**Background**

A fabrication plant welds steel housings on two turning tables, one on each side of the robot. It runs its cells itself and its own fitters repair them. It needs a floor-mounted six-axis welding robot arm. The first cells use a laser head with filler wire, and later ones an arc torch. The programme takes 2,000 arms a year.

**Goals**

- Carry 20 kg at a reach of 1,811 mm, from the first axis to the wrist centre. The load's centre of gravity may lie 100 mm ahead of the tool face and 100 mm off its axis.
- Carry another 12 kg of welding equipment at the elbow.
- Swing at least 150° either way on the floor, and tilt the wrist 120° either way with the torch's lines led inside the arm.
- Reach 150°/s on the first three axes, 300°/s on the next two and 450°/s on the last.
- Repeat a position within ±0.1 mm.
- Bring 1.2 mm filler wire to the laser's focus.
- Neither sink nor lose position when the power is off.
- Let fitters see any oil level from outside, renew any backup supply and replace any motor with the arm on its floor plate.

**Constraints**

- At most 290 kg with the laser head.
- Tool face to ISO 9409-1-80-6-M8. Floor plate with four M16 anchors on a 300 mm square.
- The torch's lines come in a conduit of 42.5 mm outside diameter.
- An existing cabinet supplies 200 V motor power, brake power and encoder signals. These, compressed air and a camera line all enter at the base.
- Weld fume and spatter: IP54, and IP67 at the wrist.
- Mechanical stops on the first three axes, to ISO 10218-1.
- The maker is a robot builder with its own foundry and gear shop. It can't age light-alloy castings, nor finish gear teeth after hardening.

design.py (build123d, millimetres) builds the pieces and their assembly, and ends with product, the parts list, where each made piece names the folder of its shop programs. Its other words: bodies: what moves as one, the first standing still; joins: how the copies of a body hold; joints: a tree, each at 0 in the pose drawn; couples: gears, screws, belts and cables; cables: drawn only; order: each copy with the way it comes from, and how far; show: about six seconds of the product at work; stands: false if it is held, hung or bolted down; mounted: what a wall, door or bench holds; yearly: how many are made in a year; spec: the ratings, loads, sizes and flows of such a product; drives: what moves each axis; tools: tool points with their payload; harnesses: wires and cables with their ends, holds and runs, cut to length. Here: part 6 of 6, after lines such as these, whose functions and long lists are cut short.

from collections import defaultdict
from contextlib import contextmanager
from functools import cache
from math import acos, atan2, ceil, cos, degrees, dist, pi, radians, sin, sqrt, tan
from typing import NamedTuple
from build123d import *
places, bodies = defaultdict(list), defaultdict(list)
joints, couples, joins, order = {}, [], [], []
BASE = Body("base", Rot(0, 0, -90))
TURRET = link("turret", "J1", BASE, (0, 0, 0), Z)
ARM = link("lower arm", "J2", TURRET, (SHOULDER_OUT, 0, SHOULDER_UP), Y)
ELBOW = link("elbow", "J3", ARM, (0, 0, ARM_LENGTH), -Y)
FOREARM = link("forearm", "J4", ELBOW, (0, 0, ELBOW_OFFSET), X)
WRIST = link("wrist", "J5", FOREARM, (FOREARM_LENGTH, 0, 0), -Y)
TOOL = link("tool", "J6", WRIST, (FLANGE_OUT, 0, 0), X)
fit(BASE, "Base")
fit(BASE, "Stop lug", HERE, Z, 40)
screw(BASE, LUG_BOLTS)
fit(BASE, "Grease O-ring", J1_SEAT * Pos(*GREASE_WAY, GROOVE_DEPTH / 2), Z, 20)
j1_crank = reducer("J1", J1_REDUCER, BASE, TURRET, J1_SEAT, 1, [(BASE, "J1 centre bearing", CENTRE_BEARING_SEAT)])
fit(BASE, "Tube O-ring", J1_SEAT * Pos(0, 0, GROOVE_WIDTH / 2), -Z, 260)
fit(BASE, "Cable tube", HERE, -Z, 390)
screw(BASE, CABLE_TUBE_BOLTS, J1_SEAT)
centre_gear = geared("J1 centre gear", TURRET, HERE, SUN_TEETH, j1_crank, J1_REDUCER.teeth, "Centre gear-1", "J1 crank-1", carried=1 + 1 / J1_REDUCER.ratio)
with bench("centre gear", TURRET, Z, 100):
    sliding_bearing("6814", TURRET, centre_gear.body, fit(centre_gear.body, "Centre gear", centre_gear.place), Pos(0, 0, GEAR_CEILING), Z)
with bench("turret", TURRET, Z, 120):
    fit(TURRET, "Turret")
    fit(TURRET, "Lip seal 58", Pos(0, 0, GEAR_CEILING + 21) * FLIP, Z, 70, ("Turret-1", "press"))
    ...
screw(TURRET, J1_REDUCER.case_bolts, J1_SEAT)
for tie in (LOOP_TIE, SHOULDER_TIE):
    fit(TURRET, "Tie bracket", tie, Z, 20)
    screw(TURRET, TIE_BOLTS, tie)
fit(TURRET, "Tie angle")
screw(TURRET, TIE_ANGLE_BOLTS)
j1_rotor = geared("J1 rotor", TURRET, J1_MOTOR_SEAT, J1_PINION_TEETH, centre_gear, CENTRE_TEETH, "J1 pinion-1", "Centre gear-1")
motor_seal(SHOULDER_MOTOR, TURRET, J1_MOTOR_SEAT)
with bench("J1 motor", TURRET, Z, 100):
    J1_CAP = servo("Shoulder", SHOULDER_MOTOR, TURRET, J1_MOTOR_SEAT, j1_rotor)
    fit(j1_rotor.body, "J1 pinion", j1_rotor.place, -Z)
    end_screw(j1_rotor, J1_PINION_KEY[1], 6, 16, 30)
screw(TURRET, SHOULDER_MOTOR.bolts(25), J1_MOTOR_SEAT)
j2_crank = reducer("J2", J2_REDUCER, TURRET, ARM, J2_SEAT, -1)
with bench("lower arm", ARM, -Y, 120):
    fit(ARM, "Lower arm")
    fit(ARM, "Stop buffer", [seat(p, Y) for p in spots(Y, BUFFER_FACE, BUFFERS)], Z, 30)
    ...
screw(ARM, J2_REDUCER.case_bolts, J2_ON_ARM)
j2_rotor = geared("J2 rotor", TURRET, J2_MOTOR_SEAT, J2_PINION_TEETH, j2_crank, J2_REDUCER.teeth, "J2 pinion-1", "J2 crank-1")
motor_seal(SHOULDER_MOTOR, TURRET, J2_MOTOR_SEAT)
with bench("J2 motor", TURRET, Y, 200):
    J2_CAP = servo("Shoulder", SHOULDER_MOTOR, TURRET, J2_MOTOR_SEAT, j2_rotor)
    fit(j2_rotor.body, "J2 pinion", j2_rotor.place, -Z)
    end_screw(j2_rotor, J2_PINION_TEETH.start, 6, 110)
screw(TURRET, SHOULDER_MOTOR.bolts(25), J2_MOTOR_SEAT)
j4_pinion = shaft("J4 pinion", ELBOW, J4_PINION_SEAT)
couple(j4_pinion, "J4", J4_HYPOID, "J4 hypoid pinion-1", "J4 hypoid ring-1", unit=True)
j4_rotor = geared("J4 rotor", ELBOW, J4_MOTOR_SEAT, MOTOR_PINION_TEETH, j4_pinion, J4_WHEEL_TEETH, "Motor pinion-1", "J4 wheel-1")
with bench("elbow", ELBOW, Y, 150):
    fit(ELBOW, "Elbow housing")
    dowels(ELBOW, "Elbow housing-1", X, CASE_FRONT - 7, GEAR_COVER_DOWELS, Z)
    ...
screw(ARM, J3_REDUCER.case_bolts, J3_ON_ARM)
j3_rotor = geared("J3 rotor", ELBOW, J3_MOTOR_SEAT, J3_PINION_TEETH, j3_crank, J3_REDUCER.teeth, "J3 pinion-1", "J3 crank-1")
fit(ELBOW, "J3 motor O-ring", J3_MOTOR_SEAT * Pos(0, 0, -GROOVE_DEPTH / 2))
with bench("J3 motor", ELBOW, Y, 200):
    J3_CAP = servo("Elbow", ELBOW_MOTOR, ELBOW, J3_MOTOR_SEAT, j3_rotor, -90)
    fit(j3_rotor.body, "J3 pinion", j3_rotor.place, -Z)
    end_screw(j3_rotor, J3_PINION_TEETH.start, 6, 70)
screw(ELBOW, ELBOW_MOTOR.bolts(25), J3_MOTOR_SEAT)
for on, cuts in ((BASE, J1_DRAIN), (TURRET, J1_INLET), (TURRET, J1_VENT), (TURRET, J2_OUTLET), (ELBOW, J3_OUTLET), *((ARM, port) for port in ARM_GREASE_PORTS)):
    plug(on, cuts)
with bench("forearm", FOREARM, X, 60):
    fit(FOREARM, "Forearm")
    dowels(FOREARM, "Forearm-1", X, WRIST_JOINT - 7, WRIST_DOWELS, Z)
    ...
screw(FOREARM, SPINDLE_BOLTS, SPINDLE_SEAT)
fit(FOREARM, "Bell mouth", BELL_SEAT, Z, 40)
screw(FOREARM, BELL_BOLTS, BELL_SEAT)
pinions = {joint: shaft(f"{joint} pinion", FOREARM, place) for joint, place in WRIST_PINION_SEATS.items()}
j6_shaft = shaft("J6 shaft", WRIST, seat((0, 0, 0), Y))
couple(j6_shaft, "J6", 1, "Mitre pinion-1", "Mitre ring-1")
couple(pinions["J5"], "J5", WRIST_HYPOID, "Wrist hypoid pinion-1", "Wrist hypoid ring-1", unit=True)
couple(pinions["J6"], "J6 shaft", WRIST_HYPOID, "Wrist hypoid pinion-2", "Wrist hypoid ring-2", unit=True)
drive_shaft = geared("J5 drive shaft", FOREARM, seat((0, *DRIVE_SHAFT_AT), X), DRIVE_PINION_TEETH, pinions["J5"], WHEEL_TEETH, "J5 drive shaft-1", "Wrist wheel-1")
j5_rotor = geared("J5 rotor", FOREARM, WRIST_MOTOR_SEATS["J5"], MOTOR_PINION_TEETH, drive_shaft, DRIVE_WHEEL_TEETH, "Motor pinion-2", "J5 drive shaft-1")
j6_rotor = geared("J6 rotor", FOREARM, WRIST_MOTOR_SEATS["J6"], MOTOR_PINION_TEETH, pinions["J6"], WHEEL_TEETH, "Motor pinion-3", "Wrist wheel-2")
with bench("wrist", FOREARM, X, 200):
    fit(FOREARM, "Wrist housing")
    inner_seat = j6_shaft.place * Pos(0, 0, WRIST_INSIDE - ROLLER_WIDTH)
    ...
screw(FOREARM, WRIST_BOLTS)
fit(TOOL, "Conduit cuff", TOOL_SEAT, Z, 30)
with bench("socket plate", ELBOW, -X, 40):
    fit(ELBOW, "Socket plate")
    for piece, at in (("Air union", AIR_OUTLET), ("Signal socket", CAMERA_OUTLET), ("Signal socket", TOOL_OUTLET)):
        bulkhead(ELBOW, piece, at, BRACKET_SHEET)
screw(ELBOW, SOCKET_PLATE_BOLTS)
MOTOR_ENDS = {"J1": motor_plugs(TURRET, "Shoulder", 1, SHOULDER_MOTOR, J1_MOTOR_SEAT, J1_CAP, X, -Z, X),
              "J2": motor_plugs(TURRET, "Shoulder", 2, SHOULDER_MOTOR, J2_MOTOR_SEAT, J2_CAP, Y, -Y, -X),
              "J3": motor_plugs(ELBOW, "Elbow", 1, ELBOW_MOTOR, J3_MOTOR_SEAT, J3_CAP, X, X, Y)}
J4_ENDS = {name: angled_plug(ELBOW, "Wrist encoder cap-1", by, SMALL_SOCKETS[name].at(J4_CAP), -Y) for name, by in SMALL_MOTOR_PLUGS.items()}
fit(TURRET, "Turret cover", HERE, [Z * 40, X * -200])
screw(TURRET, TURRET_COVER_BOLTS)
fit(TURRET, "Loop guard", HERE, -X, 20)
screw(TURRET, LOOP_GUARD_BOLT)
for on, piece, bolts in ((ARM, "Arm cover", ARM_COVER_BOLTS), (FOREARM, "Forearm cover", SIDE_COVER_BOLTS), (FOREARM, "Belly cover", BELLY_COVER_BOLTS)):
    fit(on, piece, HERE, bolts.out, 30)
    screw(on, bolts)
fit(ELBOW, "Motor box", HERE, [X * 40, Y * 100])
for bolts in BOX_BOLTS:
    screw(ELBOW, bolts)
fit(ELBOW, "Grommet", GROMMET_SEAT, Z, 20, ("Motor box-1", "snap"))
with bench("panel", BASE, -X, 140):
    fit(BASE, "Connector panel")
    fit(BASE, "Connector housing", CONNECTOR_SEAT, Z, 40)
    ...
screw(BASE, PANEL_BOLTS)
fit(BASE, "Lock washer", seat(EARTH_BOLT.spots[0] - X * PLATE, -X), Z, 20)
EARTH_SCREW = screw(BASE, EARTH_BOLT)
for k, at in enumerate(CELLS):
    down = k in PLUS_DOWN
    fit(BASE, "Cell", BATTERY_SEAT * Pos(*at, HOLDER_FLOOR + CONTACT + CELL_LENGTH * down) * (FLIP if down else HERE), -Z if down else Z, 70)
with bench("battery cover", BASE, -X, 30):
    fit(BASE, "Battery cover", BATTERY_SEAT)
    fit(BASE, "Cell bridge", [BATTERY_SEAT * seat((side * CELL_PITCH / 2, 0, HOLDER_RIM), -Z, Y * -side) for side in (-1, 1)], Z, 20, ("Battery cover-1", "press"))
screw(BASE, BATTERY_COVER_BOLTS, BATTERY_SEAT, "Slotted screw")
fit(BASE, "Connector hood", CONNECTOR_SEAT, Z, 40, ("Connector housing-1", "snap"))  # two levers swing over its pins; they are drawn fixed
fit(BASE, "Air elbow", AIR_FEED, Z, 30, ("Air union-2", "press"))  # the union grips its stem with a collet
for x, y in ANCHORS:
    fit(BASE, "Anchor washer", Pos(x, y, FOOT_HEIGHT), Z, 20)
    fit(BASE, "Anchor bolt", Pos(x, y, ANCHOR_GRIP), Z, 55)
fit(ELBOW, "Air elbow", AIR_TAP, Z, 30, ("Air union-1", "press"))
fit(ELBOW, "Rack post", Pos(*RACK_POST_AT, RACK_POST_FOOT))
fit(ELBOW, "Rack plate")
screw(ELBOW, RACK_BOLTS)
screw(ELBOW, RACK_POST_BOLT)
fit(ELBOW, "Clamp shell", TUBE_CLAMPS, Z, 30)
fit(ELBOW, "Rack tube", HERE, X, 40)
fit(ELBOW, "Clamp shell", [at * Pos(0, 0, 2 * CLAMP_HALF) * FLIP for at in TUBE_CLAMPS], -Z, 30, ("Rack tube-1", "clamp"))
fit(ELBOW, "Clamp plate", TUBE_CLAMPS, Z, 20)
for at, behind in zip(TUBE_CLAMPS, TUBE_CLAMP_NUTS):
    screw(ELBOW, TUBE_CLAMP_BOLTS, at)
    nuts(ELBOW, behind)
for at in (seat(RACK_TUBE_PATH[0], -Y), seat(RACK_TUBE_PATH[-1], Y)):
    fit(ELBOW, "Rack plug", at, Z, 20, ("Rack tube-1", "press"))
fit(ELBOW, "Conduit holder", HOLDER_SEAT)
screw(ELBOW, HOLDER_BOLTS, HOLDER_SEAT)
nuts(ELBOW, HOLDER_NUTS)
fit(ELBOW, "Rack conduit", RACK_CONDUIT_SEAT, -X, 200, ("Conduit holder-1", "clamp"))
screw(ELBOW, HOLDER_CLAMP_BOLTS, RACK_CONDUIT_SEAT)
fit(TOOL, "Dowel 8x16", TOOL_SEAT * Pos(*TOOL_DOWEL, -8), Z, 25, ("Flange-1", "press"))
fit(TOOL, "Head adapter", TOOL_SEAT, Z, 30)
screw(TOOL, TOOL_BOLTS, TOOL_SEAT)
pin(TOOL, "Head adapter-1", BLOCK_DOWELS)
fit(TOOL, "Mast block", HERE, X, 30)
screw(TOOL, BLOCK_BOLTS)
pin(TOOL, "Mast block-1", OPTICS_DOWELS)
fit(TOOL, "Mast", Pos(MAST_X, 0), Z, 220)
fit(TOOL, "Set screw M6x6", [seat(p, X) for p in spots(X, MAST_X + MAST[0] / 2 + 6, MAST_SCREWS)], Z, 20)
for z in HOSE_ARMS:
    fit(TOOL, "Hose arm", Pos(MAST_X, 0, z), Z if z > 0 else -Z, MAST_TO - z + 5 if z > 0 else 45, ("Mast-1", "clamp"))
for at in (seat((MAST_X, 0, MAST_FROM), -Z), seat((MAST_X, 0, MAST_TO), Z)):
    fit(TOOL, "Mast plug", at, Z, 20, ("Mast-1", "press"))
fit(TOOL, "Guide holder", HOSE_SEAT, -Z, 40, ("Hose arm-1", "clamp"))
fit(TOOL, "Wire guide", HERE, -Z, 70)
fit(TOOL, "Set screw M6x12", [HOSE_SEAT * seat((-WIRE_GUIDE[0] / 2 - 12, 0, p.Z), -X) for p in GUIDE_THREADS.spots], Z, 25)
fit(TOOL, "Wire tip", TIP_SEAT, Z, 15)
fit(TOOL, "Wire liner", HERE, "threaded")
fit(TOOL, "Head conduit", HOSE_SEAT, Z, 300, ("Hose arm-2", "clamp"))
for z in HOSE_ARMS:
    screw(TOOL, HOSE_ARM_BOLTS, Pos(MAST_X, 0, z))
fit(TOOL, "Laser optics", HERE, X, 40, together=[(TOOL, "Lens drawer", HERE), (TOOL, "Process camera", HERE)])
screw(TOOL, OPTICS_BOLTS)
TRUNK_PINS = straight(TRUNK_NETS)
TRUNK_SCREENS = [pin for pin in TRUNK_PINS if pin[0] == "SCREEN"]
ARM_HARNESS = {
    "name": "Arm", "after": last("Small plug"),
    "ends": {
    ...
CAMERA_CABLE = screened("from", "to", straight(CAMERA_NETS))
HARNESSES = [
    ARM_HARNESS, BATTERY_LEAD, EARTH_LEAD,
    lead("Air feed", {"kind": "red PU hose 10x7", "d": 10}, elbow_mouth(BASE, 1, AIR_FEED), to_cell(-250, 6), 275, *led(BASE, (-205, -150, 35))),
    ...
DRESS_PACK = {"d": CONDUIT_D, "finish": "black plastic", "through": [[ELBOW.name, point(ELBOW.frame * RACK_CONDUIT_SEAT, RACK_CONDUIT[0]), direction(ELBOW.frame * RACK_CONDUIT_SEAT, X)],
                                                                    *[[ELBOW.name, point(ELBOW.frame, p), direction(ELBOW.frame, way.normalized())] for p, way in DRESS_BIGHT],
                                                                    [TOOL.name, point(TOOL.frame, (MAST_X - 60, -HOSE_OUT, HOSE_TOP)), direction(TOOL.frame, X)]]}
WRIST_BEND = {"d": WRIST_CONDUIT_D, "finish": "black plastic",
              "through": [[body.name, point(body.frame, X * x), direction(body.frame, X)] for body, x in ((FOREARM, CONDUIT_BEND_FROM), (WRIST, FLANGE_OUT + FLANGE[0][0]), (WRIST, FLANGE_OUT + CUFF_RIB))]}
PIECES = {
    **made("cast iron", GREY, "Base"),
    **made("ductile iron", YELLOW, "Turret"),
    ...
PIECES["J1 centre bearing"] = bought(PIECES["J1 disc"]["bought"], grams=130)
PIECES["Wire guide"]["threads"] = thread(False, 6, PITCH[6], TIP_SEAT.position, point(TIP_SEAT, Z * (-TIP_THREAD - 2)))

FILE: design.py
product = {
    "name": "Six-axis welding robot, 20 kg, 1811 mm",
    "yearly": 2000,
    "pieces": PIECES,
    "bodies": bodies,
    "joins": joins,
    "joints": list(joints.values()),
    "couples": couples,
    "order": order,
    # J1 to J3 are rated by their reducers, J4 to J6 by their motors and gearing.
    "drives": [
        {"joint": "J1", "by": ["Shoulder stator-1", "Shoulder rotor-1"], "rated": 980, "peak": 2400, "speed": 195, "brake": True},
        {"joint": "J2", "by": ["Shoulder stator-2", "Shoulder rotor-2"], "rated": 1225, "peak": 3000, "speed": 175, "brake": True},
        {"joint": "J3", "by": ["Elbow stator-1", "Elbow rotor-1"], "rated": 470, "peak": 1170, "speed": 180, "brake": True},
        {"joint": "J4", "by": ["Wrist stator-1", "Wrist rotor-1"], "rated": 60, "peak": 150, "speed": 360, "brake": True},
        {"joint": "J5", "by": ["Wrist stator-2", "Wrist rotor-2"], "rated": 60, "peak": 150, "speed": 360, "brake": True},
        {"joint": "J6", "by": ["Wrist stator-3", "Wrist rotor-3"], "rated": 38, "peak": 90, "speed": 550, "brake": True, "with": "J5"},
    ],
    "tools": [{"on": "Flange-1", "at": TOOL.frame.position, "payload_kg": 20}],
    "stands": False,
    "mounted": ["Base-1", *[name for name in bodies[BASE.name] if name.startswith("Anchor bolt")]],  # the anchor bolts go into the cell's floor plate
    "harnesses": HARNESSES,
    "cables": [DRESS_PACK, WRIST_BEND],
    # 250 kg for the arm, and an estimated 8 kg for the head and the hose rack.
    "spec": {"grams": 258000, "mates": [["Flange-1", "PCD 80"]]},
    "show": [
        {"move": {"J1": -88, "J2": 55, "J3": 20, "J5": 35}, "seconds": 1.3},
        {"move": {"J1": -62, "J4": 22, "J5": 42, "J6": -28}, "seconds": 1.3, "steady": True},
        {"move": {"J1": 0, "J2": 25, "J3": 25, "J4": 0, "J5": 0, "J6": 0}, "seconds": 0.9},
        {"move": {"J1": 88, "J2": 68, "J3": 38, "J5": 30}, "seconds": 1.1},
        {"move": {"J1": 66, "J4": -45, "J5": 45, "J6": 70}, "seconds": 1.2, "steady": True},
        {"move": {"J1": 0, "J2": 0, "J3": 0, "J4": 0, "J5": 0, "J6": 0}, "seconds": 1.2},
    ],
}
